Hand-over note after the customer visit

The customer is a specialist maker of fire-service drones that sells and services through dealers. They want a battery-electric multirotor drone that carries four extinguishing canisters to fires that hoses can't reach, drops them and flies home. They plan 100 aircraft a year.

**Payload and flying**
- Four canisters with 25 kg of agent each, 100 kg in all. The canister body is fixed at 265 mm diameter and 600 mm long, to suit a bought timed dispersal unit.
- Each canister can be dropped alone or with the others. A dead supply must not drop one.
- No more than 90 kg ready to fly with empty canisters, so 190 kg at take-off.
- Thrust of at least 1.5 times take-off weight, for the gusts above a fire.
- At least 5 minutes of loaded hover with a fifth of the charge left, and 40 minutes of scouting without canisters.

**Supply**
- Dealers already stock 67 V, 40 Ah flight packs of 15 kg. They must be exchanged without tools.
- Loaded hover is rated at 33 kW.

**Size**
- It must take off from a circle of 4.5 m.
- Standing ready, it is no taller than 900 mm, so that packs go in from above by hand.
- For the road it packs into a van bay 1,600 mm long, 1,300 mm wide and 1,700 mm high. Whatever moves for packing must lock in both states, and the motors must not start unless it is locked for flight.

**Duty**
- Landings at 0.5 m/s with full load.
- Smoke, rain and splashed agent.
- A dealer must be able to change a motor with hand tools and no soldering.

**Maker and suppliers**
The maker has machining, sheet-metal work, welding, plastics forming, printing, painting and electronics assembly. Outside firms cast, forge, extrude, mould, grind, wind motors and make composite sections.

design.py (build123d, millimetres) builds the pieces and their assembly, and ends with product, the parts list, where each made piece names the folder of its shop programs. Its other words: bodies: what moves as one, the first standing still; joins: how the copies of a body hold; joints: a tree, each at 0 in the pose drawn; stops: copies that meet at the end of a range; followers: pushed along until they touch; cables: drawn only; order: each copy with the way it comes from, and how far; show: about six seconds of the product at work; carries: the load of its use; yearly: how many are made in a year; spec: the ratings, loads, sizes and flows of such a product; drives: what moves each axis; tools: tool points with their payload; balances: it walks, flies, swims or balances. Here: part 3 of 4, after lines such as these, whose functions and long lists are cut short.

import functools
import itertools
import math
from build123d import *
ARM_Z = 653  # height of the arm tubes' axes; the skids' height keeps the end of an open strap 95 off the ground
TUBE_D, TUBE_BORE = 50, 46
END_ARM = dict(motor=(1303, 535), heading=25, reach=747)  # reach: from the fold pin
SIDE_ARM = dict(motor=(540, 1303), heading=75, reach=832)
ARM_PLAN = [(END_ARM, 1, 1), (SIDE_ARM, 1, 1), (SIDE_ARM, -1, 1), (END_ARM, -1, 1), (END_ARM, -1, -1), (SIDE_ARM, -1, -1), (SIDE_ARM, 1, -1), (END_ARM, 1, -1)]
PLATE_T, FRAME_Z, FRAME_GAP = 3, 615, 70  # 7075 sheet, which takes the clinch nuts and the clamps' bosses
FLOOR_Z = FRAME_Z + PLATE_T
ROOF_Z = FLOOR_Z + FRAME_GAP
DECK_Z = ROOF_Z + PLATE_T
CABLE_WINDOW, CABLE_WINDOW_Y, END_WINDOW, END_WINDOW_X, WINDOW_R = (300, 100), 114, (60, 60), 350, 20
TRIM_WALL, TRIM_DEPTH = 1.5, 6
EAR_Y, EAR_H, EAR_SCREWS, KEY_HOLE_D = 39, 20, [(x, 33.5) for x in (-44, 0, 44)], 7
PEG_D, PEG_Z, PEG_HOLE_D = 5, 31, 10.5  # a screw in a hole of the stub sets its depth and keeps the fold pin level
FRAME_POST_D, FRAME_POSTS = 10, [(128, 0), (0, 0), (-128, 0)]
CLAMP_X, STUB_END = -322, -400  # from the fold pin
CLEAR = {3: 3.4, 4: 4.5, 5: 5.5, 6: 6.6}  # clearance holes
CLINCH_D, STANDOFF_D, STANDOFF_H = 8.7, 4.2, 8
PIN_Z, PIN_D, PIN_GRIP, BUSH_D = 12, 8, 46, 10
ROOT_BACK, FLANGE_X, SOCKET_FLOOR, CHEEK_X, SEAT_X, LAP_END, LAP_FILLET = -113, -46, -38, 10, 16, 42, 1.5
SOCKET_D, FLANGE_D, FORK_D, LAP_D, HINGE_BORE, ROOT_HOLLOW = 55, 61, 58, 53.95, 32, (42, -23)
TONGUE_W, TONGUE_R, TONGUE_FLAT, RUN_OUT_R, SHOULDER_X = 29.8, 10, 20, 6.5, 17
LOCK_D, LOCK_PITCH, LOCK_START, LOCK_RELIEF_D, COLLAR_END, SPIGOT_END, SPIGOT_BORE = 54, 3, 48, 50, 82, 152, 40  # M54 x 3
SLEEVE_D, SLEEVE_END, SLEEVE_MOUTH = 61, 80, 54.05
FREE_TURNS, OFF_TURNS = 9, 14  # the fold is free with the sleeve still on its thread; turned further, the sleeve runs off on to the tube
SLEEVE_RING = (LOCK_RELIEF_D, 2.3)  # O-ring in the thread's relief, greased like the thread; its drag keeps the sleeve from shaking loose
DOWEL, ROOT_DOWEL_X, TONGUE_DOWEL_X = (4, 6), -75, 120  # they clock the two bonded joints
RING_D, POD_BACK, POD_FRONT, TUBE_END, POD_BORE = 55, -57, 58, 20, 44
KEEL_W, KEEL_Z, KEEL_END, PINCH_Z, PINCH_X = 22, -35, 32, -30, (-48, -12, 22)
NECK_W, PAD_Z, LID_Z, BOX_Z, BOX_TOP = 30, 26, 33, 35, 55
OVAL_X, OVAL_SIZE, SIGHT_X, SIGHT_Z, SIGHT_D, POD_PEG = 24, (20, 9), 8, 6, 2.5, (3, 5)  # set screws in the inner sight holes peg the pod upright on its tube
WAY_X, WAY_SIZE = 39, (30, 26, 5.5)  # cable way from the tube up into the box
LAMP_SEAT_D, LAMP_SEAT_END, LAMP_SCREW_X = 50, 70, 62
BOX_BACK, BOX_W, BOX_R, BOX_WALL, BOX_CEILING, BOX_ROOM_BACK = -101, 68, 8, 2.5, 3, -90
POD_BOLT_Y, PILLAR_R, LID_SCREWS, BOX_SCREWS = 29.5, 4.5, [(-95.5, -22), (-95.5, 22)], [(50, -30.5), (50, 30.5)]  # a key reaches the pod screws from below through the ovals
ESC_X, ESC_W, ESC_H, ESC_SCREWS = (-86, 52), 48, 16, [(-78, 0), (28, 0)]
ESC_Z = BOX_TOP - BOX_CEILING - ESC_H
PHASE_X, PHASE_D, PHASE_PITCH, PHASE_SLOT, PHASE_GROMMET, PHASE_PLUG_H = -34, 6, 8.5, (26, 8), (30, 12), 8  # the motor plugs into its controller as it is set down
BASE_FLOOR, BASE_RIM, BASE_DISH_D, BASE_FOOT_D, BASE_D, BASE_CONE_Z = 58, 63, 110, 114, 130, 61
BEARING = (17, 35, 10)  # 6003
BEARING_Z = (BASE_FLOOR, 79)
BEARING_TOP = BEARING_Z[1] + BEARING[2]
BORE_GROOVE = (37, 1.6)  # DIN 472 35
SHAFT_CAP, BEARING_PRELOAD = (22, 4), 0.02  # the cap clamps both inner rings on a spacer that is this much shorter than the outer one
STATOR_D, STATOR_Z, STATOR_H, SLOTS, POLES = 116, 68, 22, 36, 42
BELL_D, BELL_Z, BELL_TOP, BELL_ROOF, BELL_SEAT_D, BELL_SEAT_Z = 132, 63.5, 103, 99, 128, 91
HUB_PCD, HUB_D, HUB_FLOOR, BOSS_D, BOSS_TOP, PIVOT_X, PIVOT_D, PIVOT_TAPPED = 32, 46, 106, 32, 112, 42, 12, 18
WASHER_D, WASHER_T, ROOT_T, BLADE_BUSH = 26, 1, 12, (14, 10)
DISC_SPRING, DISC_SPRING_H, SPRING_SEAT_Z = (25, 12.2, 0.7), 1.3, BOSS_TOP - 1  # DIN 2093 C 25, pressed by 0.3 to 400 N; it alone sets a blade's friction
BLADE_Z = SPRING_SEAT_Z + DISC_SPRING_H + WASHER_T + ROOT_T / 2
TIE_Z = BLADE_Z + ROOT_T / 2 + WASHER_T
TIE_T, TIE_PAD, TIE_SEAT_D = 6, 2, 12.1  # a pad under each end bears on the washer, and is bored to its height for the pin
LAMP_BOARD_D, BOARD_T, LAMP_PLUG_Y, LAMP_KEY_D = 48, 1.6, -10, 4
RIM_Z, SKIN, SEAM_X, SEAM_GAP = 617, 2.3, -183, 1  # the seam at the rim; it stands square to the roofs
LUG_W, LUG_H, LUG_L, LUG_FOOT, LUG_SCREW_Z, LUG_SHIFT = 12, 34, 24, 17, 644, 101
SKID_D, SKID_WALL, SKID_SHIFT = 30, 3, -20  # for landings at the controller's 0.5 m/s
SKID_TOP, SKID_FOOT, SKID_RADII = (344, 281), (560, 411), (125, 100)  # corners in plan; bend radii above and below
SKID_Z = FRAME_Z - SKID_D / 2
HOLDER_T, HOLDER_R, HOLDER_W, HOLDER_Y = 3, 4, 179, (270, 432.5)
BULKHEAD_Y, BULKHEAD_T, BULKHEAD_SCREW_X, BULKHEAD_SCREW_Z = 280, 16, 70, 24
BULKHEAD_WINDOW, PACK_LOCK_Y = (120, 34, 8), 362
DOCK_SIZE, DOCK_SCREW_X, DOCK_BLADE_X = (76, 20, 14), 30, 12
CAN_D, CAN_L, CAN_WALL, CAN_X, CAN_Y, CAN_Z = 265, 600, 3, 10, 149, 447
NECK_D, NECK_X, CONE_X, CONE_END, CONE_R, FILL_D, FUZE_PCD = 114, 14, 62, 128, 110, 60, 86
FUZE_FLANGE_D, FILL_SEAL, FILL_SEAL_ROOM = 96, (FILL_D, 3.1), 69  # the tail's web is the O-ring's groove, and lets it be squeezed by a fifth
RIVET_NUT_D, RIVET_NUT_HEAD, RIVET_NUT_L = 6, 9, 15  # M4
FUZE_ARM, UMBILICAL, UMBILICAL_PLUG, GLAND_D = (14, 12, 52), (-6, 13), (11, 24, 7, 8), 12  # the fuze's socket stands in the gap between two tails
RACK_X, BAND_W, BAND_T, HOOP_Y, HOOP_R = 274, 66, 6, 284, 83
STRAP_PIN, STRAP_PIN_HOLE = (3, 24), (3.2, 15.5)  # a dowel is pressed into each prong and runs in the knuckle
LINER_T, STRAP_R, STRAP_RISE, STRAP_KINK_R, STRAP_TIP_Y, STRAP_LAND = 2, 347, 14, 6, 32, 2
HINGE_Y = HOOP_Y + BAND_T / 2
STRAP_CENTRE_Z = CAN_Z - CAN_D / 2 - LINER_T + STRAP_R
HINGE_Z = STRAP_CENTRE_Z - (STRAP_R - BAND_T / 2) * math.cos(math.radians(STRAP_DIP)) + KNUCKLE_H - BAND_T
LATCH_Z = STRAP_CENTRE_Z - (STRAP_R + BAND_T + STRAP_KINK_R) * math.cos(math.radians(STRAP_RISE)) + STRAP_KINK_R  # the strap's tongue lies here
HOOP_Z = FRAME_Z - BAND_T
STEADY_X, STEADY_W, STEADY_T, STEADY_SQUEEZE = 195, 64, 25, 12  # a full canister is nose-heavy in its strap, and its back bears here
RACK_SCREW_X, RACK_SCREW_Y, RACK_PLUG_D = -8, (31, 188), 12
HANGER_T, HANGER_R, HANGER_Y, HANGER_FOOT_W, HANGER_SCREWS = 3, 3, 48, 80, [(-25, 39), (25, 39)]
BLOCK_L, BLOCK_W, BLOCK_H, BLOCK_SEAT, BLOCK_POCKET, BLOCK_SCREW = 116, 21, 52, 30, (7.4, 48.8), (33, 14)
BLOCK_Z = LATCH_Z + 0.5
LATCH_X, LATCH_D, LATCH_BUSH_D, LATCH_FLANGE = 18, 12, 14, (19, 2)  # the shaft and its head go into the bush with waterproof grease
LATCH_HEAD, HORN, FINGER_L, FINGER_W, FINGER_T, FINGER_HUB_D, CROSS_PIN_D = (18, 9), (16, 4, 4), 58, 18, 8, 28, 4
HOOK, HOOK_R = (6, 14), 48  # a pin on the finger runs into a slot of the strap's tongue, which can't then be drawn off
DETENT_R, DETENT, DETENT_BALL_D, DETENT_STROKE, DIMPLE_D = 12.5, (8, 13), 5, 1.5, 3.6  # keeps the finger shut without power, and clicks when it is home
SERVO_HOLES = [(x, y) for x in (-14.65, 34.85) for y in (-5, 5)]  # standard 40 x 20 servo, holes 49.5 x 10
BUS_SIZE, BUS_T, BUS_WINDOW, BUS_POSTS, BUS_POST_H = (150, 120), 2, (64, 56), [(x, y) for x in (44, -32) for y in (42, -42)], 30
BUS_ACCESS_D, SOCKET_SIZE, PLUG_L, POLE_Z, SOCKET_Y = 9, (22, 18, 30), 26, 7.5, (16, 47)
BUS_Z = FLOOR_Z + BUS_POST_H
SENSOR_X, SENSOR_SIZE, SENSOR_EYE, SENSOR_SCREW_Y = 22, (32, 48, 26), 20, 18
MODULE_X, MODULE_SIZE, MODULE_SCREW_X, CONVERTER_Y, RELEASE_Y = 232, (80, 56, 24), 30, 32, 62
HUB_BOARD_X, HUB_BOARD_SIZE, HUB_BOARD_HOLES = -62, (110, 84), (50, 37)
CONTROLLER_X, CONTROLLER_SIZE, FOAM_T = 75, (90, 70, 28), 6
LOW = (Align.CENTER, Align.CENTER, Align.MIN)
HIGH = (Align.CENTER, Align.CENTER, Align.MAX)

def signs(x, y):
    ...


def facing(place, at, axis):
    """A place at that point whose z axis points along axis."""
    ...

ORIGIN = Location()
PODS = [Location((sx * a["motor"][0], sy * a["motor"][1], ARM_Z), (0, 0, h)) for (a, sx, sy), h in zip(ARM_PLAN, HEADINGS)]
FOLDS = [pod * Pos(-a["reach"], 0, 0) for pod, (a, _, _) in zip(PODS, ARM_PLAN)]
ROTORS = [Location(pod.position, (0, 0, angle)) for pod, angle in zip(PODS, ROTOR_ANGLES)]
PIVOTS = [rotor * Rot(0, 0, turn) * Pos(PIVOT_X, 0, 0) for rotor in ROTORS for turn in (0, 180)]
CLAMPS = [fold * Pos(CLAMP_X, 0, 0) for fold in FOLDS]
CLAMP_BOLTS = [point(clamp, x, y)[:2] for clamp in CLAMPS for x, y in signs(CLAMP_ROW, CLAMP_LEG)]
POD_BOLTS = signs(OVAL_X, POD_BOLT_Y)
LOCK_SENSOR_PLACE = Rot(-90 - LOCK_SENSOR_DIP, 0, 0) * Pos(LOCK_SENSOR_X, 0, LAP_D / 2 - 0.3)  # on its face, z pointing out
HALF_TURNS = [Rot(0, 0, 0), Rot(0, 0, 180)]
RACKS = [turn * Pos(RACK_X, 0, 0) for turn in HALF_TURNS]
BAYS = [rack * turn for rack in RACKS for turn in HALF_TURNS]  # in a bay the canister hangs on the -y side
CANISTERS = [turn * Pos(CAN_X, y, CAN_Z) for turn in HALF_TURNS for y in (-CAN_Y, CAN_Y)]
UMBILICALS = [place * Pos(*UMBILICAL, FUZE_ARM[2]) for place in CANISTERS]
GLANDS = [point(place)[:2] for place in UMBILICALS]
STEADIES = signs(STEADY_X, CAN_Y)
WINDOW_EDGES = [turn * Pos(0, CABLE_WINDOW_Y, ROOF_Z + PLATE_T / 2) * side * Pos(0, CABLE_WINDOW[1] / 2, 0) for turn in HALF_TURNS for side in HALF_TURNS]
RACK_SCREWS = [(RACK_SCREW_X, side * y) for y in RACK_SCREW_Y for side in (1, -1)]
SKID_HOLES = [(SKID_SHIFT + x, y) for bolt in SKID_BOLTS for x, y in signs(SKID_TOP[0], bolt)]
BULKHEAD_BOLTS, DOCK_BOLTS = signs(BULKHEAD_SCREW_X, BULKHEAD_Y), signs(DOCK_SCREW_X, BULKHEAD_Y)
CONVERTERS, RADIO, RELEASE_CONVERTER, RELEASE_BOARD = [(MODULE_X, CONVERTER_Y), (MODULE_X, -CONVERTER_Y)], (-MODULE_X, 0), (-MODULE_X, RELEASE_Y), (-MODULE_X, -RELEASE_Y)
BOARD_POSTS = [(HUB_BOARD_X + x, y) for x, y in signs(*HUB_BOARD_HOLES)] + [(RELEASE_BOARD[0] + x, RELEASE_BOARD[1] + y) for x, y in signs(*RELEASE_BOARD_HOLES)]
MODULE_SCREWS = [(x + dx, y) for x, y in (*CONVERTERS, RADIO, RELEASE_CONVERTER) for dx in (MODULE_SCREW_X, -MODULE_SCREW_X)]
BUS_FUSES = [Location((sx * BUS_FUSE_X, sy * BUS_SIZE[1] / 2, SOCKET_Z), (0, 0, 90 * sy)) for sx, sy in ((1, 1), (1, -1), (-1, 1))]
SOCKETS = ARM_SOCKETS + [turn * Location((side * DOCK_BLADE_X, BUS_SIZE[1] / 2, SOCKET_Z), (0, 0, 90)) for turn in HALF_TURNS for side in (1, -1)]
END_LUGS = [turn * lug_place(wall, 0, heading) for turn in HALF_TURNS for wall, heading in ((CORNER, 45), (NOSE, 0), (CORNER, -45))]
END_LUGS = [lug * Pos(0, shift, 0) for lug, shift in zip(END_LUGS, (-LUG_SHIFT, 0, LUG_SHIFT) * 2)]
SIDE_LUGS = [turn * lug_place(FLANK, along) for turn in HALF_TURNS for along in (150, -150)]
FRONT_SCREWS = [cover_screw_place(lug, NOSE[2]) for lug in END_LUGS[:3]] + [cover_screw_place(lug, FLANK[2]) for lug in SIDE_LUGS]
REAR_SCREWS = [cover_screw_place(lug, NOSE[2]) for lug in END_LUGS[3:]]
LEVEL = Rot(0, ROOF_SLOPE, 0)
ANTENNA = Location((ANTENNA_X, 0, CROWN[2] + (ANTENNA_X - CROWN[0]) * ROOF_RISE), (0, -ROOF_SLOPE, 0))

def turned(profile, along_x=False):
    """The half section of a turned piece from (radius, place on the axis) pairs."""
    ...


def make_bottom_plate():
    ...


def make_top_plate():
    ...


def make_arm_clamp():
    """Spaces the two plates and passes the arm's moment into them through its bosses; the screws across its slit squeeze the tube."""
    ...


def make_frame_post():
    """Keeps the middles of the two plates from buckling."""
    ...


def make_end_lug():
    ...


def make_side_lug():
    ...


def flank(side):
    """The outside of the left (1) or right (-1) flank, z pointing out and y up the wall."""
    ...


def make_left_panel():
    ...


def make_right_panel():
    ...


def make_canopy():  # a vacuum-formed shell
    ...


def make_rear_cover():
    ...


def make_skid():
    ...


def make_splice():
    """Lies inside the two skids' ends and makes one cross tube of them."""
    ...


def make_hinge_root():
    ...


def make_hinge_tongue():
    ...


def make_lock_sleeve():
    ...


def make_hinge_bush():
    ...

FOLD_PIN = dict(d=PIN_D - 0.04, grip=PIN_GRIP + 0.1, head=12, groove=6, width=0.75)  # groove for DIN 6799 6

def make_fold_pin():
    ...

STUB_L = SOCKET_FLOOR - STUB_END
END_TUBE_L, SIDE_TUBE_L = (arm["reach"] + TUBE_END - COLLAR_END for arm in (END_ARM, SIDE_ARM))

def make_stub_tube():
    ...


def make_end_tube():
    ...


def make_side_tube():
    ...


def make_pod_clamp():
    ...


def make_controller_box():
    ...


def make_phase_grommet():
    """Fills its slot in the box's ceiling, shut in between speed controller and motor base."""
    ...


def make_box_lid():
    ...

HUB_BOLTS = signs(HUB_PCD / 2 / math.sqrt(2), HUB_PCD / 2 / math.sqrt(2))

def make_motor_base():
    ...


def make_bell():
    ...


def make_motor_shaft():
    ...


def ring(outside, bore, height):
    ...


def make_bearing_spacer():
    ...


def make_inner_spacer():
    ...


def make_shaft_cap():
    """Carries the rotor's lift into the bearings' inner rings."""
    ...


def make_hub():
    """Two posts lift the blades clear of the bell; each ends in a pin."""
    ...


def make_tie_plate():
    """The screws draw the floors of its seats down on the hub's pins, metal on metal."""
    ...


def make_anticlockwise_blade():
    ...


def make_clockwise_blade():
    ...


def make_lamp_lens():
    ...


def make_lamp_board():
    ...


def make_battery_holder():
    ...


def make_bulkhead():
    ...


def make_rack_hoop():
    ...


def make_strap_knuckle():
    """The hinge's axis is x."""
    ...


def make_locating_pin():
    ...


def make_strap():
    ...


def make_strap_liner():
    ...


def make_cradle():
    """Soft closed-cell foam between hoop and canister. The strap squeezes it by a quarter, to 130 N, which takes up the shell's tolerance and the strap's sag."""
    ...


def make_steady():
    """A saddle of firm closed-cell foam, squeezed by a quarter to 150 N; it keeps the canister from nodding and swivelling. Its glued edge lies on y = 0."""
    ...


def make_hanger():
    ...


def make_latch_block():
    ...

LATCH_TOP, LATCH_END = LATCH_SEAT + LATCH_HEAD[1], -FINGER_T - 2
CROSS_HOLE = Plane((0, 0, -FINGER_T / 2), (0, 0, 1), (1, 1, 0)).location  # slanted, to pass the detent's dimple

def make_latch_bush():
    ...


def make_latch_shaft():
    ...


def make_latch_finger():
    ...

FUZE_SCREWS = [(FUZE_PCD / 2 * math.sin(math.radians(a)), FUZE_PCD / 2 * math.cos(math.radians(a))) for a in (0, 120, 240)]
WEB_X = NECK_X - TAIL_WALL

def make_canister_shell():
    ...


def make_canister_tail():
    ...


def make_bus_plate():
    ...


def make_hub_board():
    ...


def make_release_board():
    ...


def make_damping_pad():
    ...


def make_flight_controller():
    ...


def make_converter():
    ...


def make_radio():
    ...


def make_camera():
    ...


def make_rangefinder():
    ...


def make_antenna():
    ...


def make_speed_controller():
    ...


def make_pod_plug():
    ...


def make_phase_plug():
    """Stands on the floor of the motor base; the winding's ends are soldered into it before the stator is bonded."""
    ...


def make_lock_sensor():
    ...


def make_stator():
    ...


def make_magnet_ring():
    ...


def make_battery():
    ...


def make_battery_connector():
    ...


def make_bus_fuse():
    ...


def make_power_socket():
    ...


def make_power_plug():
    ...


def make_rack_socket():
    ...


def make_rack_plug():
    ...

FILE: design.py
def make_bus_post():
    with BuildPart() as post:
        with BuildSketch():
            RegularPolygon(6, 6, major_radius=False)
        extrude(amount=BUS_POST_H)
        Cylinder(4 / 2, 10, align=LOW, mode=Mode.SUBTRACT)
        with Locations((0, 0, BUS_POST_H)):
            Hole(4 / 2, 10)
    return post.part


def make_servo_case():
    """Hangs output down; its ears lie on z = 0."""
    with BuildPart() as case:
        with Locations((10.1, 0, -7.5)):
            Box(40.4, 20, 36.7, align=LOW)
        with BuildSketch():
            with Locations((10.1, 0)):
                RectangleRounded(54.5, 20, 1.5)
            with Locations(*SERVO_HOLES):
                Circle(CLEAR[3] / 2, mode=Mode.SUBTRACT)
        extrude(amount=2.5)
        with Locations((0, 0, -9.1)):
            Cylinder(6.5, 1.6, align=LOW)
            Cylinder(3, 6, align=LOW, mode=Mode.SUBTRACT)
    return case.part


def make_servo_output():
    horn_top = LATCH_Z + LATCH_TOP - BLOCK_Z - BLOCK_H
    with BuildPart() as output:
        with Locations((0, 0, horn_top)):
            Cylinder(2.95, -3.2 - horn_top, align=LOW)
            Box(*HORN, align=HIGH)
    return output.part


DETENT_BALL_Z = DETENT_BALL_D / math.sqrt(2) - DIMPLE_D / 2  # above the finger's top
DETENT_OUT = BLOCK_Z - LATCH_Z + DETENT_BALL_D / 2 - DETENT_BALL_Z  # how far the ball stands out of its body


def make_detent_body():
    """Set flush in its reamed hole with retaining compound."""
    with BuildPart() as body:
        Cylinder(DETENT[0] / 2 - 0.02, DETENT[1], align=LOW)
        chamfer(body.edges().group_by(Axis.Z)[-1], 0.5)
        Cylinder(DETENT_BALL_D / 2 + 0.05, DETENT[1] - 2, align=LOW, mode=Mode.SUBTRACT)
    return body.part


def make_detent_ball():
    with BuildPart() as ball:
        Sphere(DETENT_BALL_D / 2)
    return ball.part


def make_umbilical_plug():
    d, length, nose_d, nose = UMBILICAL_PLUG
    with BuildPart() as plug:
        revolve(turned([(0, -nose), (nose_d / 2, -nose), (nose_d / 2, 0), (d / 2, 0), (d / 2, length - 8), (d / 4, length), (0, length)]), Axis.Z)
    return plug.part


def make_fuze():
    """The sealed timer, safety and burster unit, which also stops the filling hole."""
    with BuildPart() as fuze:
        revolve(turned([(0, 1), (26, 1), (26, WEB_X - 4), (FUZE_FLANGE_D / 2, WEB_X - 4), (FUZE_FLANGE_D / 2, WEB_X), (FILL_D / 2, WEB_X), (FILL_D / 2, 40), (18, 44), (18, 400), (0, 400)], along_x=True), Axis.X)
        with BuildSketch(Plane.YZ):
            with Locations(*FUZE_SCREWS):
                Circle(CLEAR[4] / 2)
        extrude(amount=WEB_X, mode=Mode.SUBTRACT)
        with Locations(UMBILICAL):
            Box(*FUZE_ARM, align=LOW)
        with Locations((*UMBILICAL, FUZE_ARM[2])):
            Hole(UMBILICAL_PLUG[2] / 2, UMBILICAL_PLUG[3])
    return fuze.part


# ================================================================ standard parts
HEADS = {"ISO4762": {4: (7, 4, 3), 5: (8.5, 5, 4)}, "ISO7380": {3: (5.7, 1.65, 2), 4: (7.6, 2.2, 2.5), 5: (9.5, 2.75, 3), 6: (10.5, 3.3, 4)},
         "ISO10642": {3: (6.72, 1.86, 2), 4: (8.96, 2.48, 2.5), 6: (13.44, 3.72, 4)}}  # head diameter, height, key


@functools.cache
def make_screw(standard, d, length):
    head, height, key = HEADS[standard][d]
    top = {"ISO4762": [(d / 2, 0), (head / 2, 0), (head / 2, 0.9 * height), (0.45 * head, height), (0, height)],
           "ISO10642": [(d / 2, -height), (head / 2, 0), (0, 0)]}.get(standard, [(d / 2, 0), (head / 2, 0), (head / 2, 0.2 * height), (0.4 * head, 0.6 * height), (0.28 * head, height), (0, height)])
    with BuildPart() as screw:
        revolve(turned([(0, -length), (0.38 * d, -length), (d / 2, 0.12 * d - length), *top]), Axis.Z)
        with BuildSketch(Plane.XY.offset(top[-1][1])):
            RegularPolygon(key / 2, 6, major_radius=False)
        extrude(amount=-0.55 * height, mode=Mode.SUBTRACT)
    return screw.part


def make_set_screw(d, length):
    with BuildPart() as screw:
        revolve(turned([(0, -length), (0.38 * d, -length), (d / 2, 0.12 * d - length), (d / 2, 0), (0, 0)]), Axis.Z)
        with BuildSketch():
            RegularPolygon(d / 4, 6, major_radius=False)
        extrude(amount=-0.65 * d, mode=Mode.SUBTRACT)
    return screw.part


def make_dowel(d, length):
    with BuildPart() as pin:
        Cylinder(d / 2, length, align=LOW)
        chamfer(pin.edges().filter_by(GeomType.CIRCLE), d / 10)
    return pin.part


def make_disc_spring():
    outside, inside, thickness = DISC_SPRING
    with BuildPart() as disc:
        revolve(turned([(outside / 2, 0), (outside / 2, thickness), (inside / 2, DISC_SPRING_H), (inside / 2, DISC_SPRING_H - thickness)]), Axis.Z)
    return disc.part


def make_blade_bush():
    outside, length = BLADE_BUSH
    with BuildPart() as bush:
        Cylinder(outside / 2, length, align=LOW)
        chamfer(bush.edges().filter_by(GeomType.CIRCLE), 0.6, 0.6 * math.tan(math.radians(20)), reference=bush.faces().filter_by(GeomType.CYLINDER)[0])
        Hole(PIVOT_D / 2)
        chamfer(bush.edges().filter_by(GeomType.CIRCLE).filter_by(lambda e: abs(e.radius - PIVOT_D / 2) < 0.01), 0.2)
        with Locations((0, -outside / 2, 0)):
            Box(0.1 + 0.008 * outside, outside, 3 * length, mode=Mode.SUBTRACT)  # the joint, which lies off the loaded side
    return bush.part


def make_gland():
    with BuildPart() as gland:
        r = GLAND_D / 2
        revolve(turned([(3.25, -8), (r, -8), (r, 5.5), (8.35, 5.5), (8.35, 16), (7.95, 17), (r, 22), (3.25, 22)]), Axis.Z)
        add(nut(GLAND_D, 15, 3.5))
    return gland.part


def nut(d, flats, height):
    with BuildPart() as piece:
        with BuildSketch():
            RegularPolygon(flats / 2, 6, major_radius=False)
        extrude(amount=height)
        Hole(d / 2)
    return piece.part


def make_clinch_nut():
    with BuildPart() as piece:
        revolve(turned([(3, -0.9), (CLINCH_D / 2, -0.9), (CLINCH_D / 2, 0), (5.5, 0), (5.5, 4), (3, 4)]), Axis.Z)
    return piece.part


def make_rivet_nut():
    with BuildPart() as piece:
        r, head = RIVET_NUT_D / 2, RIVET_NUT_HEAD / 2
        revolve(turned([(2.35, 1), (head, 1), (head, 0), (r, 0), (r, 0.4 - RIVET_NUT_L), (r - 0.4, -RIVET_NUT_L), (0, -RIVET_NUT_L), (0, 2 - RIVET_NUT_L), (2, 2 - RIVET_NUT_L), (2, -5.5), (2.35, -5.5)]), Axis.Z)
    return piece.part


def thumb_screw(length):
    with BuildPart() as screw:
        revolve(turned([(0, -length), (2.4, -length), (3, 0.6 - length), (3, 0), (6, 0), (6, 10), (11.5, 10), (12, 10.5), (12, 14.5), (11.5, 15), (0, 15)]), Axis.Z)
    return screw.part


def e_clip(groove, outside, thickness):
    with BuildPart() as clip:
        with BuildSketch():
            Circle(outside / 2)
            Circle(groove / 2, mode=Mode.SUBTRACT)
            Rectangle(outside, 0.85 * groove, align=(Align.MIN, Align.CENTER), mode=Mode.SUBTRACT)
        extrude(amount=thickness)
    return clip.part


def circlip(inside, outside, thickness, gap):
    with BuildPart() as clip:
        with BuildSketch():
            Circle(outside / 2)
            Circle(inside / 2, mode=Mode.SUBTRACT)
            Rectangle(outside, gap, align=(Align.MIN, Align.CENTER), mode=Mode.SUBTRACT)
        extrude(amount=thickness)
    return clip.part


def o_ring(bore, cord):
    with BuildPart() as seal:
        Torus((bore + cord) / 2, cord / 2)
    return seal.part


def make_cross_pin():
    """ISO 8752, as pressed into its hole; its slot faces -y."""
    with BuildPart() as pin:
        Cylinder(CROSS_PIN_D / 2, FINGER_HUB_D, align=HIGH)
        chamfer(pin.edges().filter_by(GeomType.CIRCLE), 0.75, 0.4)
        Hole(CROSS_PIN_D / 2 - 0.8)
        Box(0.48, CROSS_PIN_D, FINGER_HUB_D, align=(Align.CENTER, Align.MAX, Align.MAX), mode=Mode.SUBTRACT)
    return pin.part


TRIM_L = CABLE_WINDOW[0] - 2 * WINDOW_R


def make_window_trim():
    """The plate's edge lies on y = 0."""
    with BuildPart() as trim:
        with BuildSketch(Plane.YZ):
            with Locations((-TRIM_WALL, 0)):
                RectangleRounded(TRIM_DEPTH + TRIM_WALL, PLATE_T + 2 * TRIM_WALL, 1, align=(Align.MIN, Align.CENTER))
            Rectangle(TRIM_DEPTH, PLATE_T, align=(Align.MIN, Align.CENTER), mode=Mode.SUBTRACT)
        extrude(amount=TRIM_L / 2, both=True)
    return trim.part


def make_tube_trim():
    inside, outside = TUBE_BORE / 2, TUBE_D / 2
    with BuildPart() as trim:
        revolve(turned([(inside - TRIM_WALL, -TRIM_WALL), (outside + TRIM_WALL, -TRIM_WALL), (outside + TRIM_WALL, TRIM_DEPTH), (outside, TRIM_DEPTH), (outside, 0), (inside, 0), (inside, TRIM_DEPTH), (inside - TRIM_WALL, TRIM_DEPTH)], along_x=True), Axis.X)
    return trim.part


UP, DOWN = (0, 0, 1), (0, 0, -1)
END_ARMS, SIDE_ARMS = ([k for k, plan in enumerate(ARM_PLAN) if plan[0] is kind] for kind in (END_ARM, SIDE_ARM))
LENS_SIDE, PEG_SIDE = RING_D / 2 - 0.1, math.sqrt((RING_D / 2) ** 2 - SIGHT_Z ** 2)

if __name__ == "__main__":
    bottom_plate, top_plate, arm_clamp, locating_pin = make_bottom_plate(), make_top_plate(), make_arm_clamp(), make_locating_pin()
    end_lug, side_lug, canopy, rear_cover, skid, splice = make_end_lug(), make_side_lug(), make_canopy(), make_rear_cover(), make_skid(), make_splice()
    hinge_root, hinge_tongue, lock_sleeve, hinge_bush, fold_pin = make_hinge_root(), make_hinge_tongue(), make_lock_sleeve(), make_hinge_bush(), make_fold_pin()
    stub_tube, end_tube, side_tube, pod_clamp, controller_box, box_lid = make_stub_tube(), make_end_tube(), make_side_tube(), make_pod_clamp(), make_controller_box(), make_box_lid()
    motor_base, bell, motor_shaft, bearing_spacer, hub, tie_plate = make_motor_base(), make_bell(), make_motor_shaft(), make_bearing_spacer(), make_hub(), make_tie_plate()
    anticlockwise_blade, clockwise_blade, lamp_lens, lamp_board, phase_grommet = make_anticlockwise_blade(), make_clockwise_blade(), make_lamp_lens(), make_lamp_board(), make_phase_grommet()
    speed_controller, stator, magnet_ring, blade_washer = make_speed_controller(), make_stator(), make_magnet_ring(), ring(WASHER_D, PIVOT_D + 0.2, WASHER_T)
    inner_ring, outer_ring = ring(22.8, BEARING[0], BEARING[2]), ring(BEARING[1], 23.2, BEARING[2])
    bore_circlip, fold_clip = circlip(30.2, BORE_GROOVE[0], 1.5, 6.8), e_clip(6, 12, 0.7)
    battery_holder, bulkhead, battery, battery_connector = make_battery_holder(), make_bulkhead(), make_battery(), make_battery_connector()
    rack_hoop, strap, strap_liner, strap_pin, cradle, hanger = make_rack_hoop(), make_strap(), make_strap_liner(), make_dowel(*STRAP_PIN), make_cradle(), make_hanger()
    latch_block, latch_bush, latch_shaft, latch_finger, cross_pin = make_latch_block(), make_latch_bush(), make_latch_shaft(), make_latch_finger(), make_cross_pin()
    servo_case, servo_output, canister_shell, canister_tail, fuze = make_servo_case(), make_servo_output(), make_canister_shell(), make_canister_tail(), make_fuze()
    bus_plate, bus_post, power_socket, power_plug, rack_socket, rack_plug = make_bus_plate(), make_bus_post(), make_power_socket(), make_power_plug(), make_rack_socket(), make_rack_plug()
    clinch_nut, rack_screw, battery_screw, panel_nut, standoff = make_clinch_nut(), thumb_screw(16), thumb_screw(12), nut(12, 18, 6), ring(STANDOFF_D, 3, STANDOFF_H)
    frame_post, steady, window_trim, tube_trim, sleeve_ring, fill_seal = make_frame_post(), make_steady(), make_window_trim(), make_tube_trim(), o_ring(*SLEEVE_RING), o_ring(*FILL_SEAL)
    inner_spacer, shaft_cap, disc_spring, blade_bush, pod_plug, phase_plug = make_inner_spacer(), make_shaft_cap(), make_disc_spring(), make_blade_bush(), make_pod_plug(), make_phase_plug()
    dowel, pod_peg, lock_sensor, hook_pin, detent_body, detent_ball = make_dowel(*DOWEL), make_set_screw(*POD_PEG), make_lock_sensor(), make_dowel(*HOOK), make_detent_body(), make_detent_ball()
    strap_knuckle, umbilical_plug, gland = make_strap_knuckle(), make_umbilical_plug(), make_gland()
    converter, bus_fuse, rivet_nut, button = make_converter(), make_bus_fuse(), make_rivet_nut(), functools.partial(make_screw, "ISO7380")

    assembly = Compound(children=[
        Pos(0, 0, FRAME_Z) * bottom_plate,  # Bottom plate
        Pos(0, 0, ROOF_Z) * top_plate,  # Top plate
        *[clamp * arm_clamp for clamp in CLAMPS],  # Arm clamp
        *[clamp * Pos(x, y, EAR_H / 2) * make_screw("ISO4762", 5, 20) for clamp in CLAMPS for x, y in EAR_SCREWS],  # Clamp screw
        *[facing(ORIGIN, (x, y, z), out) * button(6, 12) for z, out in ((FRAME_Z, DOWN), (DECK_Z, UP)) for x, y in CLAMP_BOLTS],  # Plate screw
        *[Pos(x, y, FLOOR_Z) * frame_post for x, y in FRAME_POSTS],  # Frame post
        *[facing(ORIGIN, (x, y, FRAME_Z), DOWN) * button(5, 14) for x, y in BULKHEAD_BOLTS + FRAME_POSTS],  # Floor screw
        *[Pos(x, y, DECK_Z) * button(5, 14) for x, y in BULKHEAD_BOLTS + FRAME_POSTS],  # Deck screw
        *[edge * window_trim for edge in WINDOW_EDGES],  # Window trim
        *[lug * end_lug for lug in END_LUGS],  # End lug
        *[lug * side_lug for lug in SIDE_LUGS],  # Side lug
        *[facing(lug, (-LUG_FOOT, 0, -PLATE_T), DOWN) * make_screw("ISO10642", 4, 10) for lug in END_LUGS + SIDE_LUGS],  # Lug screw
        LEVEL.inverse() * canopy,  # Canopy
        flank(1).location * make_left_panel(),  # Left panel
        flank(-1).location * make_right_panel(),  # Right panel
        LEVEL.inverse() * rear_cover,  # Rear cover
        *[place * button(4, 10) for place in FRONT_SCREWS + REAR_SCREWS],  # Cover screw
        ANTENNA * make_antenna(),  # Antenna
        ANTENNA * Pos(0, 0, -SKIN - 6) * panel_nut,  # Antenna nut
        *[Pos(SKID_SHIFT, 0, 0) * turn * skid for turn in HALF_TURNS],  # Skid
        *[Pos(SKID_SHIFT + side * SKID_TOP[0], 0, SKID_Z) * splice for side in (1, -1)],  # Splice
        *[facing(ORIGIN, (x, y, FRAME_Z - SKID_D), DOWN) * button(6, 40) for x, y in SKID_HOLES],  # Skid bolt
        *[Pos(x, y, FLOOR_Z) * clinch_nut for x, y in SKID_HOLES],  # Skid nut
        *[fold * Pos(STUB_END, 0, 0) * stub_tube for fold in FOLDS],  # Stub tube
        *[clamp * Pos(0, 0, PEG_Z) * button(PEG_D, 8) for clamp in CLAMPS],  # Stub peg
        *[fold * Pos(STUB_END, 0, 0) * tube_trim for fold in FOLDS],  # Tube trim
        *[fold * hinge_root for fold in FOLDS],  # Hinge root
        *[fold * Pos(ROOT_DOWEL_X, 0, SOCKET_D / 2 - 0.1 - DOWEL[1]) * dowel for fold in FOLDS],  # Root dowel
        *[fold * LOCK_SENSOR_PLACE * lock_sensor for fold in FOLDS],  # Lock sensor
        *[fold * hinge_tongue for fold in FOLDS],  # Hinge tongue
        *[facing(fold, (0, -TONGUE_W / 2, PIN_Z), (0, 1, 0)) * hinge_bush for fold in FOLDS],  # Hinge bush
        *[facing(fold, (0, PIN_GRIP / 2, PIN_Z), (0, 1, 0)) * fold_pin for fold in FOLDS],  # Fold pin
        *[fold * Plane((0, PIN_GRIP / 2 - FOLD_PIN["grip"], PIN_Z), DOWN, (0, -1, 0)).location * fold_clip for fold in FOLDS],  # Fold clip
        *[facing(fold, ((LAP_END + 1 + LOCK_START) / 2, 0, 0), (1, 0, 0)) * sleeve_ring for fold in FOLDS],  # Sleeve ring
        *[fold * lock_sleeve for fold in FOLDS],  # Lock sleeve
        *[FOLDS[k] * Pos(COLLAR_END, 0, 0) * end_tube for k in END_ARMS],  # End arm tube
        *[FOLDS[k] * Pos(COLLAR_END, 0, 0) * side_tube for k in SIDE_ARMS],  # Side arm tube
        *[fold * Pos(TONGUE_DOWEL_X, 0, TUBE_D / 2 - 0.1 - DOWEL[1]) * dowel for fold in FOLDS],  # Tongue dowel
        *[pod * pod_clamp for pod in PODS],  # Pod clamp
        *[facing(pod, (-SIGHT_X, side * PEG_SIDE, SIGHT_Z), (0, side, 0)) * pod_peg for pod in PODS for side in (1, -1)],  # Pod peg
        *[facing(pod, (x, KEEL_W / 2, PINCH_Z), (0, 1, 0)) * make_screw("ISO4762", 4, 20) for pod in PODS for x in PINCH_X],  # Pinch screw
        *[pod * Plane.YZ.offset(LAMP_SEAT_END).location * lamp_board for pod in PODS],  # Lamp board
        *[pod * lamp_lens for pod in PODS],  # Lamp lens
        *[facing(pod, (LAMP_SCREW_X, side * LENS_SIDE, 0), (0, side, 0)) * button(3, 6) for pod in PODS for side in (1, -1)],  # Lamp screw
        *[pod * controller_box for pod in PODS],  # Controller box

        *[pod * Pos(0, 0, BOX_TOP - BOX_CEILING) * speed_controller for pod in PODS],  # Speed controller
        *[pod * Pos(x, y, BOX_TOP) * make_screw("ISO10642", 3, 8) for pod in PODS for x, y in ESC_SCREWS],  # Controller screw
        *[pod * Pos(PHASE_X, 0, BOX_TOP - BOX_CEILING) * phase_grommet for pod in PODS],  # Phase grommet
        *[pod * Pos(0, 0, LID_Z) * box_lid for pod in PODS],  # Box lid
        *[facing(pod, (x, y, LID_Z), DOWN) * button(3, 8) for pod in PODS for x, y in LID_SCREWS],  # Lid screw
        *[pod * Pos(WAY_X, 0, ESC_Z) * pod_plug for pod in PODS],  # Pod plug
        *[facing(pod, (x, y, PAD_Z), DOWN) * button(3, 16) for pod in PODS for x, y in BOX_SCREWS],  # Box screw
        *[pod * motor_base for pod in PODS],  # Motor base
        *[facing(pod, (x, y, PAD_Z), DOWN) * make_screw("ISO4762", 4, 40) for pod in PODS for x, y in POD_BOLTS],  # Pod screw
        *[pod * Pos(PHASE_X, 0, BASE_FLOOR) * phase_plug for pod in PODS],  # Phase plug
        *[pod * Pos(0, 0, STATOR_Z) * stator for pod in PODS],  # Stator
        *[pod * Pos(0, 0, z) * outer_ring for pod in PODS for z in BEARING_Z],  # Bearing outer ring
        *[pod * Pos(0, 0, z) * inner_ring for pod in PODS for z in BEARING_Z],  # Bearing inner ring
        *[pod * Pos(0, 0, BEARING_Z[0] + BEARING[2]) * bearing_spacer for pod in PODS],  # Bearing spacer
        *[pod * Pos(0, 0, BEARING_TOP) * bore_circlip for pod in PODS],  # Bore circlip
        *[rotor * motor_shaft for rotor in ROTORS],  # Motor shaft
        *[rotor * Pos(0, 0, BEARING_Z[0] + BEARING[2]) * inner_spacer for rotor in ROTORS],  # Inner spacer
        *[facing(rotor, (0, 0, BASE_FLOOR - SHAFT_CAP[1]), DOWN) * shaft_cap for rotor in ROTORS],  # Shaft cap
        *[facing(rotor, (0, 0, BASE_FLOOR - SHAFT_CAP[1]), DOWN) * make_screw("ISO10642", 6, 16) for rotor in ROTORS],  # Cap screw
        *[rotor * bell for rotor in ROTORS],  # Bell
        *[rotor * Pos(0, 0, BELL_SEAT_Z) * magnet_ring for rotor in ROTORS],  # Magnet ring
        *[rotor * hub for rotor in ROTORS],  # Hub
        *[rotor * Pos(x, y, HUB_FLOOR) * button(5, 12) for rotor in ROTORS for x, y in HUB_BOLTS],  # Hub screw
        *[pivot * Pos(0, 0, SPRING_SEAT_Z) * disc_spring for pivot in PIVOTS],  # Blade spring
        *[pivot * Pos(0, 0, z) * blade_washer for pivot in PIVOTS for z in (SPRING_SEAT_Z + DISC_SPRING_H, TIE_Z - WASHER_T)],  # Blade washer
        *[pivot * Pos(0, 0, BLADE_Z - BLADE_BUSH[1] / 2) * blade_bush for pivot in PIVOTS],  # Blade bush
        *[pivot * Pos(0, 0, BLADE_Z) * anticlockwise_blade for n, pivot in enumerate(PIVOTS) if n // 2 % 2 == 0],  # Anticlockwise blade
        *[pivot * Pos(0, 0, BLADE_Z) * clockwise_blade for n, pivot in enumerate(PIVOTS) if n // 2 % 2 == 1],  # Clockwise blade
        *[rotor * Pos(0, 0, TIE_Z) * tie_plate for rotor in ROTORS],  # Tie plate
        *[pivot * Pos(0, 0, TIE_Z + TIE_T) * make_screw("ISO10642", 6, 16) for pivot in PIVOTS],  # Blade screw
        *[turn * Pos(0, BULKHEAD_Y, ARM_Z) * bulkhead for turn in HALF_TURNS],  # Bulkhead
        *[turn * Pos(0, 0, ARM_Z) * battery_holder for turn in HALF_TURNS],  # Battery holder
        *[facing(turn, (x, BULKHEAD_Y, ARM_Z + z), (x, 0, 0)) * button(5, 12) for turn in HALF_TURNS for x, z in signs(HOLDER_W / 2 + HOLDER_T, BULKHEAD_SCREW_Z)],  # Holder screw
        *[turn * Pos(0, BULKHEAD_Y, DECK_Z) * battery_connector for turn in HALF_TURNS],  # Battery connector
        *[Pos(x, y, DECK_Z + DOCK_SIZE[2] - 5) * button(5, 20) for x, y in DOCK_BOLTS],  # Connector screw
        *[turn * battery for turn in HALF_TURNS],  # Battery
        *[facing(turn, (HOLDER_W / 2 + HOLDER_T, PACK_LOCK_Y, ARM_Z), (1, 0, 0)) * battery_screw for turn in HALF_TURNS],  # Battery screw
        *[rack * Pos(x, y, FLOOR_Z) * clinch_nut for rack in RACKS for x, y in RACK_SCREWS],  # Rack nut
        *[rack * rack_hoop for rack in RACKS],  # Rack hoop
        *[facing(rack, (x, y, HOOP_Z - HANGER_T * (abs(y) < HANGER_Y)), DOWN) * rack_screw for rack in RACKS for x, y in RACK_SCREWS],  # Rack screw
        *[bay * hanger for bay in BAYS],  # Hanger
        *[facing(bay, (x, -y, HOOP_Z - HANGER_T), DOWN) * button(4, 8) for bay in BAYS for x, y in HANGER_SCREWS],  # Hanger screw
        *[rack * Pos(0, 0, BLOCK_Z) * latch_block for rack in RACKS],  # Latch block
        *[facing(bay, (side * BLOCK_SCREW[0], -BLOCK_W / 2 - HANGER_T, BLOCK_Z + BLOCK_SCREW[1]), (0, -1, 0)) * make_screw("ISO10642", 4, 12) for bay in BAYS for side in (1, -1)],  # Block screw
        *[bay * Pos(LATCH_X, 0, BLOCK_Z) * latch_bush for bay in BAYS],  # Latch bush
        *[bay * Pos(LATCH_X, 0, LATCH_Z) * latch_shaft for bay in BAYS],  # Latch shaft
        *[bay * Pos(LATCH_X, 0, LATCH_Z) * latch_finger for bay in BAYS],  # Latch finger
        *[bay * Pos(LATCH_X, 0, LATCH_Z) * CROSS_HOLE * Pos(0, 0, FINGER_HUB_D / 2) * cross_pin for bay in BAYS],  # Cross pin
        *[bay * Pos(LATCH_X, -HOOK_R, LATCH_Z - FINGER_T) * hook_pin for bay in BAYS],  # Hook pin
        *[bay * Pos(LATCH_X - DETENT_R, 0, BLOCK_Z) * detent_body for bay in BAYS],  # Detent body
        *[bay * Pos(LATCH_X - DETENT_R, 0, LATCH_Z + DETENT_BALL_Z) * detent_ball for bay in BAYS],  # Detent ball
        *[bay * Pos(LATCH_X, 0, BLOCK_Z + BLOCK_H) * servo_case for bay in BAYS],  # Servo case
        *[bay * Pos(LATCH_X, 0, BLOCK_Z + BLOCK_H) * servo_output for bay in BAYS],  # Servo output
        *[bay * Pos(LATCH_X + x, y, BLOCK_Z + BLOCK_H + 2.5) * button(3, 8) for bay in BAYS for x, y in SERVO_HOLES],  # Servo screw
        *[bay * Pos(0, -CAN_Y, HOOP_Z) * locating_pin for bay in BAYS],  # Locating pin
        *[bay * Pos(0, -CAN_Y, FRAME_Z) * make_screw("ISO10642", 6, 20) for bay in BAYS],  # Locator screw
        *[bay * Pos(0, -CAN_Y, HOOP_Z) * cradle for bay in BAYS],  # Cradle
        *[Plane.YZ.location * Pos(y, FRAME_Z, x - STEADY_T / 2) * steady for x, y in STEADIES],  # Steady
        *[bay * strap for bay in BAYS],  # Strap
        *[bay * Pos(0, -HINGE_Y, HINGE_Z) * strap_knuckle for bay in BAYS],  # Strap knuckle
        *[bay * Pos(0, -CAN_Y, STRAP_CENTRE_Z - STRAP_R) * strap_liner for bay in BAYS],  # Strap liner
        *[facing(bay, (side * BAND_W / 2, -HINGE_Y, HINGE_Z), (-side, 0, 0)) * strap_pin for bay in BAYS for side in (1, -1)],  # Strap pin
        *[facing(rack, (RACK_SCREW_X, 0, FRAME_Z), UP) * rack_socket for rack in RACKS],  # Rack socket
        *[rack * Pos(RACK_SCREW_X, 0, FLOOR_Z) * panel_nut for rack in RACKS],  # Socket nut
        *[rack * Pos(RACK_SCREW_X, 0, FRAME_Z) * rack_plug for rack in RACKS],  # Rack plug
        *[place * canister_shell for place in CANISTERS],  # Canister shell
        *[place * canister_tail for place in CANISTERS],  # Canister tail
        *[facing(place, ((WEB_X + NECK_X) / 2, 0, 0), (1, 0, 0)) * fill_seal for place in CANISTERS],  # Fill seal
        *[place * fuze for place in CANISTERS],  # Fuze
        *[facing(place, (NECK_X, y, z), (-1, 0, 0)) * rivet_nut for place in CANISTERS for y, z in FUZE_SCREWS],  # Rivet nut
        *[facing(place, (WEB_X - 4, y, z), (-1, 0, 0)) * button(4, 16) for place in CANISTERS for y, z in FUZE_SCREWS],  # Fuze screw
        *[place * umbilical_plug for place in UMBILICALS],  # Umbilical plug
        *[facing(ORIGIN, (x, y, FRAME_Z), DOWN) * gland for x, y in GLANDS],  # Umbilical gland
        *[Pos(x, y, FLOOR_Z) * panel_nut for x, y in GLANDS],  # Gland nut
        *[Pos(x, y, FLOOR_Z) * bus_post for x, y in BUS_POSTS],  # Bus post
        *[facing(ORIGIN, (x, y, FRAME_Z), DOWN) * button(4, 10) for x, y in BUS_POSTS],  # Post screw
        *[turn * Pos(0, 0, z) * bus_plate for turn, z in zip(HALF_TURNS, (BUS_Z, BUS_Z + BUS_T + SOCKET_SIZE[2]))],  # Bus plate
        *[Pos(x, y, BUS_Z + BUS_T) * button(4, 10) for x, y in BUS_POSTS],  # Bus screw
        *[place * power_socket for place in SOCKETS],  # Power socket
        *[place * power_plug for place in SOCKETS],  # Power plug
        *[place * bus_fuse for place in BUS_FUSES],  # Bus fuse
        Pos(SENSOR_X, 0, FLOOR_Z) * make_camera(),  # Camera
        Pos(-SENSOR_X, 0, FLOOR_Z) * make_rangefinder(),  # Rangefinder
        *[facing(ORIGIN, (x, y, FRAME_Z), DOWN) * button(3, 8) for x, y in signs(SENSOR_X, SENSOR_SCREW_Y)],  # Sensor screw
        *[Pos(x, y, DECK_Z) * converter for x, y in CONVERTERS],  # Converter
        Pos(*RELEASE_CONVERTER, DECK_Z) * converter,  # Release converter
        Pos(*RADIO, DECK_Z) * make_radio(),  # Radio
        *[facing(ORIGIN, (x, y, ROOF_Z), DOWN) * button(3, 8) for x, y in MODULE_SCREWS],  # Module screw
        Pos(CONTROLLER_X, 0, DECK_Z) * make_damping_pad(),  # Damping pad
        Pos(CONTROLLER_X, 0, DECK_Z + FOAM_T) * make_flight_controller(),  # Flight controller
        *[Pos(x, y, ROOF_Z) * standoff for x, y in BOARD_POSTS],  # Board standoff
        Pos(HUB_BOARD_X, 0, ROOF_Z + STANDOFF_H) * make_hub_board(),  # Hub board
        Pos(*RELEASE_BOARD, ROOF_Z + STANDOFF_H) * make_release_board(),  # Release board
        *[Pos(x, y, ROOF_Z + STANDOFF_H + BOARD_T) * button(3, 6) for x, y in BOARD_POSTS],  # Board screw
    ])


# ================================================================ product
RED, BLACK, GREY, SLATE = "#ee1118 anodised", "#161616 anodised", "#5c5e60 anodised", "#4c4e50 anodised"
AL6061, AL7075, AL5052 = "aluminium 6061-T6", "aluminium 7075-T6", "aluminium 5052-H32"
ARMS, FOUR = range(len(ARM_PLAN)), range(len(BAYS))


def n(name, index=0, each=1):
    """The copies of a piece in the unit of that index, which has each of them."""
    return [f"{name}-{index * each + i + 1}" for i in range(each)]


def one(name, index=0):
    return f"{name}-{index + 1}"


def made(name, material, finish, **more):
    return {name: {"folder": name.lower().replace(" ", "_"), "material": material, "finish": finish, **more}}


def bought(name, what, material=None, finish=None, grams=None, **more):
    return {name: {"bought": what, **{k: v for k, v in dict(material=material, finish=finish, grams=grams).items() if v}, **more}}


def screws(standard, **sizes):
    return {name.replace("_", " "): {"bought": f"{standard} {size}", "finish": "stainless steel"} for name, size in sizes.items()}


def thread(d, pitch, start, end, male=False):
    return {"male": male, "d": d, "pitch": pitch, "from": list(start), "to": list(end)}


def thumb(name, length):
    return bought(name, f"knurled thumb screw M6 x {length}, with collar and locking patch, head 24 x 15", "stainless steel 303", "blackened steel", 28, threads=[thread(6, 1, (0, 0, 0), (0, 0, -length), True)])


def tube(name, length):
    return bought(name, f"roll-wrapped carbon-fibre tube {TUBE_D} x {TUBE_BORE}, ground h9, cut to {length} and drilled", "carbon fibre", "#111111 plastic", round(0.467 * length))


MOTOR, SERVO = "frameless brushless outrunner motor 116 x 22, 36 slots, 42 poles, 75 KV, 67 V, 14 N m rated, 22 N m peak", "sealed brushless servo 40 x 20, steel gears, 24 V, 5 N m, 2.3 A stalled, with horn"
PLUNGER = "smooth-bodied ball plunger 8 x 13, stainless, 20 to 35 N"
MODULE_THREADS = [thread(3, 0.5, (x, 0, 0), (x, 0, 8)) for x in (MODULE_SCREW_X, -MODULE_SCREW_X)]
SENSOR_THREADS = [thread(3, 0.5, (0, y, 0), (0, y, 8)) for y in (SENSOR_SCREW_Y, -SENSOR_SCREW_Y)]

PIECES = {
    **made("Bottom plate", AL7075, BLACK), **made("Top plate", AL7075, BLACK), **made("Arm clamp", AL6061, BLACK), **made("Frame post", AL6061, BLACK), **made("Locating pin", AL6061, "aluminium"),
    **made("End lug", AL6061, BLACK), **made("Side lug", AL6061, BLACK), **made("Canopy", "ASA", "#ee1118 plastic"), **made("Rear cover", "ASA", "#ee1118 plastic"),
    **made("Left panel", "ASA", "#ee1118 plastic"), **made("Right panel", "ASA", "#ee1118 plastic"),
    **made("Skid", AL6061, "#77797b paint"), **made("Splice", AL7075, "aluminium"),
    **made("Hinge root", AL7075, BLACK), **made("Hinge bush", "phosphor bronze", "bronze"), **made("Fold pin", "stainless steel 420", "stainless steel"),
    **made("Hinge tongue", AL7075, BLACK, threads=[thread(LOCK_D, LOCK_PITCH, (COLLAR_END, 0, 0), (LOCK_START, 0, 0), True)]),
    **made("Lock sleeve", AL7075, "#2c2c2e anodised", threads=[thread(LOCK_D, LOCK_PITCH, (SLEEVE_END, 0, 0), (LOCK_START + 1, 0, 0))]),
    **made("Pod clamp", AL6061, RED), **made("Controller box", AL6061, RED), **made("Box lid", AL5052, RED), **made("Motor base", AL6061, RED), **made("Bell", AL6061, RED),
    **made("Motor shaft", "stainless steel 303", "stainless steel"), **made("Shaft cap", "stainless steel 303", "stainless steel"),
    **made("Bearing spacer", AL6061, "aluminium"), **made("Inner spacer", AL7075, "aluminium"), **made("Hub", AL7075, GREY), **made("Tie plate", AL7075, GREY),
    **made("Anticlockwise blade", "PA6-GF30", "#58595b plastic"), **made("Clockwise blade", "PA6-GF30", "#58595b plastic"),
    **made("Lamp lens", "PC", "#9be04a clear plastic"), **made("Lamp board", "FR4", "green"), **made("Hub board", "FR4", "green"), **made("Release board", "FR4", "green"),
    **made("Bulkhead", AL6061, BLACK), **made("Battery holder", AL5052, BLACK), **made("Bus plate", "copper", "black paint"), **made("Damping pad", "foam", "black foam"),
    **made("Rack hoop", AL5052, SLATE), **made("Strap", AL5052, SLATE), **made("Strap knuckle", AL6061, SLATE), **made("Hanger", AL5052, SLATE),
    **made("Strap liner", "rubber EPDM", "black rubber"), **made("Cradle", "foam", "black foam"), **made("Steady", "foam", "black foam"), **made("Phase grommet", "rubber EPDM", "black rubber"),
    **made("Latch block", AL6061, BLACK), **made("Latch bush", "phosphor bronze", "bronze"), **made("Latch shaft", "stainless steel 303", "stainless steel"), **made("Latch finger", "alloy steel 42CrMo4", "dark grey paint"),
    **made("Canister shell", "HDPE", "#f20d14 plastic"), **made("Canister tail", "ABS", "#6a6c6e plastic"),
    **tube("Stub tube", STUB_L), **tube("End arm tube", END_TUBE_L), **tube("Side arm tube", SIDE_TUBE_L),
    **bought("Stator", MOTOR, "electrical steel and copper", "copper", 1050), **bought("Magnet ring", MOTOR, "steel and neodymium", "nickel", 380),
    **bought("Speed controller", "potted sensorless speed controller, 18S 67 V, 120 A continuous and 200 A peak in the phases, with sockets and 12 V lamp output", "aluminium", "black plastic", 260,
             threads=[thread(3, 0.5, (x, y, 0), (x, y, -7)) for x, y in ESC_SCREWS]),
    **bought("Bearing outer ring", "BEARING 6003"), **bought("Bearing inner ring", "BEARING 6003"),
    **bought("Pod plug", "sealed keyed plug, two power poles 100 V 90 A, 180 A peak, and two signal poles", "PA6 and brass", "yellow plastic", 14),
    **bought("Phase plug", "three-pole blind-mate plug, 6 mm pins, 120 A, 200 A peak", "PA6-GF30 and brass", "black plastic", 18),
    **bought("Lock sensor", "sealed inductive proximity switch 4 x 10, flush, for aluminium, 12 V, closes to ground", "stainless steel 303", "stainless steel", 1),
    **bought("Bore circlip", "bore circlip DIN 472 35 x 1.5, groove 37 x 1.6", "spring steel", "blackened steel", 3.5, flexible=True),
    **bought("Blade washer", f"steel-backed PTFE thrust washer 12.2 x {WASHER_D} x {WASHER_T}", "steel with sintered bronze and PTFE lining", "dark grey steel", 3),
    **bought("Blade spring", "disc spring DIN 2093 C, 25 x 12.2 x 0.7, 600 N", "spring steel 51CrV4", "blackened steel", 2.05, flexible=True),
    **bought("Blade bush", "wrapped composite bush 12 x 14 x 10", "mild steel strip with sintered bronze and PTFE lining", "tin-plated steel", 3.05),
    **bought("Sleeve ring", "ORING {}x{}".format(*SLEEVE_RING)), **bought("Fill seal", "ORING {}x{}".format(*FILL_SEAL)),
    **bought("Window trim", f"self-adhesive edge trim for {PLATE_T} mm sheet, cut to {TRIM_L}", "rubber EPDM", "black rubber", 8), **bought("Tube trim", f"edge-protecting end ring for tube {TUBE_D} x {TUBE_BORE}", "rubber EPDM", "black rubber", 3),
    **bought("Battery", "lithium-ion flight battery, 18S 67 V 40 Ah, with fuse, output switch that blocks reverse current, protection board, thermistor and CAN gauge", "aluminium", "#8a8c8e paint", 15000,
             threads=[thread(6, 1, (HOLDER_W / 2, PACK_LOCK_Y, ARM_Z), (HOLDER_W / 2 - 12, PACK_LOCK_Y, ARM_Z))]),
    **bought("Battery connector", "finger-proof battery socket, two power poles and four data poles, anti-spark, 100 V 300 A, 600 A peak", "PA6-GF30 and copper", "black plastic", 85),
    **bought("Bus fuse", "potted two-pole bus tap with solder tabs and fuse, 125 V 10 A", "PA6-GF30 and brass", "black plastic", 10),
    **bought("Power socket", "keyed two-pole power socket with solder tabs, 100 V 150 A, 300 A peak", "brass", "yellow plastic", 28), **bought("Power plug", "keyed two-pole power plug, 100 V 150 A, 300 A peak", "brass", "yellow plastic", 30),
    **bought("Bus post", "insulating standoff M4 x 30, female-female, 12 across flats", "PA6-GF30", "red plastic", 7, threads=[thread(4, 0.7, (0, 0, 0), (0, 0, 10)), thread(4, 0.7, (0, 0, BUS_POST_H), (0, 0, BUS_POST_H - 10))]),
    **bought("Flight controller", "sealed flight controller with three inertial units, barometer and two CAN ports, 12 V 5 W", "aluminium", "aluminium", 210),
    **bought("Converter", "sealed DC-DC converter module, 36-90 V to 12 V 5 A", "aluminium", "aluminium", 130, threads=MODULE_THREADS),
    **bought("Release converter", "sealed DC-DC converter module, 36-90 V to 24 V 10 A, current-limited", "aluminium", "aluminium", 190, threads=MODULE_THREADS),
    **bought("Radio", "control receiver and video link module with built-in aerials, 12 V 8 W", "aluminium", "black plastic", 140, threads=MODULE_THREADS),
    **bought("Camera", "aiming camera module, 12 V 2 W", "aluminium", "black plastic", 55, threads=SENSOR_THREADS),
    **bought("Rangefinder", "laser rangefinder module, 200 m, 12 V 2 W", "aluminium", "black plastic", 45, threads=SENSOR_THREADS),
    **bought("Antenna", "satellite antenna with compass, 54 across, M12 x 1 stud", "ASA", "black plastic", 45, threads=[thread(12, 1, (0, 0, 0), (0, 0, -12), True)]),
    **bought("Rack socket", "sealed M12 panel socket, 4 poles, T-coded, 12 A", "brass", "nickel", 14, threads=[thread(12, 1, (0, 0, 0), (0, 0, 14), True)]),
    **bought("Rack plug", "sealed M12 push-pull plug, 4 poles, T-coded, 12 A", "PA6", "black plastic", 16),
    **bought("Servo case", SERVO, "aluminium", "black plastic", 78), **bought("Servo output", SERVO, "steel", "steel", 4),
    **bought("Fuze", "sealed timed dispersal unit for a 25 kg extinguisher canister, with its own cell and two safeties, set and started through an umbilical", "ABS", "dark grey plastic", 430),
    **bought("Umbilical plug", "sealed keyed breakaway plug, 4 poles, parts at 25 N", "PA6", "black plastic", 6), **bought("Umbilical gland", f"GLAND M{GLAND_D}"), **bought("Gland nut", f"ISO4035 M{GLAND_D}x1.5"),
    **bought("Detent body", PLUNGER, "stainless steel 303", "stainless steel", 3.5), **bought("Detent ball", PLUNGER, "stainless steel 420", "stainless steel", 0.5),
    **bought("Root dowel", "ISO2338 {}x{}".format(*DOWEL)), **bought("Tongue dowel", "ISO2338 {}x{}".format(*DOWEL)), **bought("Hook pin", "ISO2338 {}x{}".format(*HOOK)),
    **bought("Rivet nut", "closed-end blind rivet nut M4, sealing flat head, sheet 0.5-3, stainless", "stainless steel 304", "stainless steel", 2.2, threads=[thread(4, 0.7, (0, 0, -5.5), (0, 0, 2 - RIVET_NUT_L))]),
    **thumb("Rack screw", 16), **thumb("Battery screw", 12), **bought("Antenna nut", "ISO4035 M12x1"), **bought("Socket nut", "ISO4035 M12x1"),
    # The clinch fasteners are the hardened stainless kind, which 7075 needs.
    **bought("Rack nut", "CLINCH M6", finish="stainless steel"), **bought("Skid nut", "CLINCH M6", finish="stainless steel"), **bought("Board standoff", f"STANDOFF M3x{STANDOFF_H}", finish="stainless steel"),
    **bought("Fold clip", "DIN6799 6"), **bought("Strap pin", "ISO2338 {}x{}".format(*STRAP_PIN), finish="stainless steel"),
    **bought("Cross pin", f"slotted spring pin ISO 8752 {CROSS_PIN_D} x {FINGER_HUB_D}, heavy duty, 11.24 kN", "spring steel", "blackened steel", 1.65),
    # All screws in metal stacks go in with medium threadlocker.
    # Cover screw, Lamp screw and Fuze screw bear on ASA, PC and ABS, which a liquid would crack: they go in dry, with a nylon locking patch.
    **screws("ISO7380", Plate_screw="M6x12", Floor_screw="M5x14", Deck_screw="M5x14", Cover_screw="M4x10", Skid_bolt="M6x40", Lamp_screw="M3x6", Lid_screw="M3x8", Hub_screw="M5x12", Holder_screw="M5x12",
             Connector_screw="M5x20", Hanger_screw="M4x8", Servo_screw="M3x8", Post_screw="M4x10", Bus_screw="M4x10", Sensor_screw="M3x8", Module_screw="M3x8", Board_screw="M3x6",
             Fuze_screw="M4x16", Stub_peg="M5x8", Box_screw="M3x16"),
    **screws("ISO4762", Clamp_screw="M5x20", Pinch_screw="M4x20", Pod_screw="M4x40"), **screws("ISO4026", Pod_peg="M{}x{}".format(*POD_PEG)),
    **screws("ISO10642", Lug_screw="M4x10", Controller_screw="M3x8", Locator_screw="M6x20", Cap_screw="M6x16", Block_screw="M4x12", Blade_screw="M6x16"),
}


def arm_tube(k):
    return one("End arm tube", END_ARMS.index(k)) if k in END_ARMS else one("Side arm tube", SIDE_ARMS.index(k))


def blades(k):
    return n("Clockwise blade" if k % 2 else "Anticlockwise blade", k // 2, 2)


def each(k, **counts):
    return [copy for name, count in counts.items() for copy in n(name.replace("_", " "), k, count)]


UNLOCKED = 360 * FREE_TURNS
BODIES, JOINS, JOINTS, STOPS, DRIVES, FOLLOWERS = {"frame": []}, [], [], [], [], []
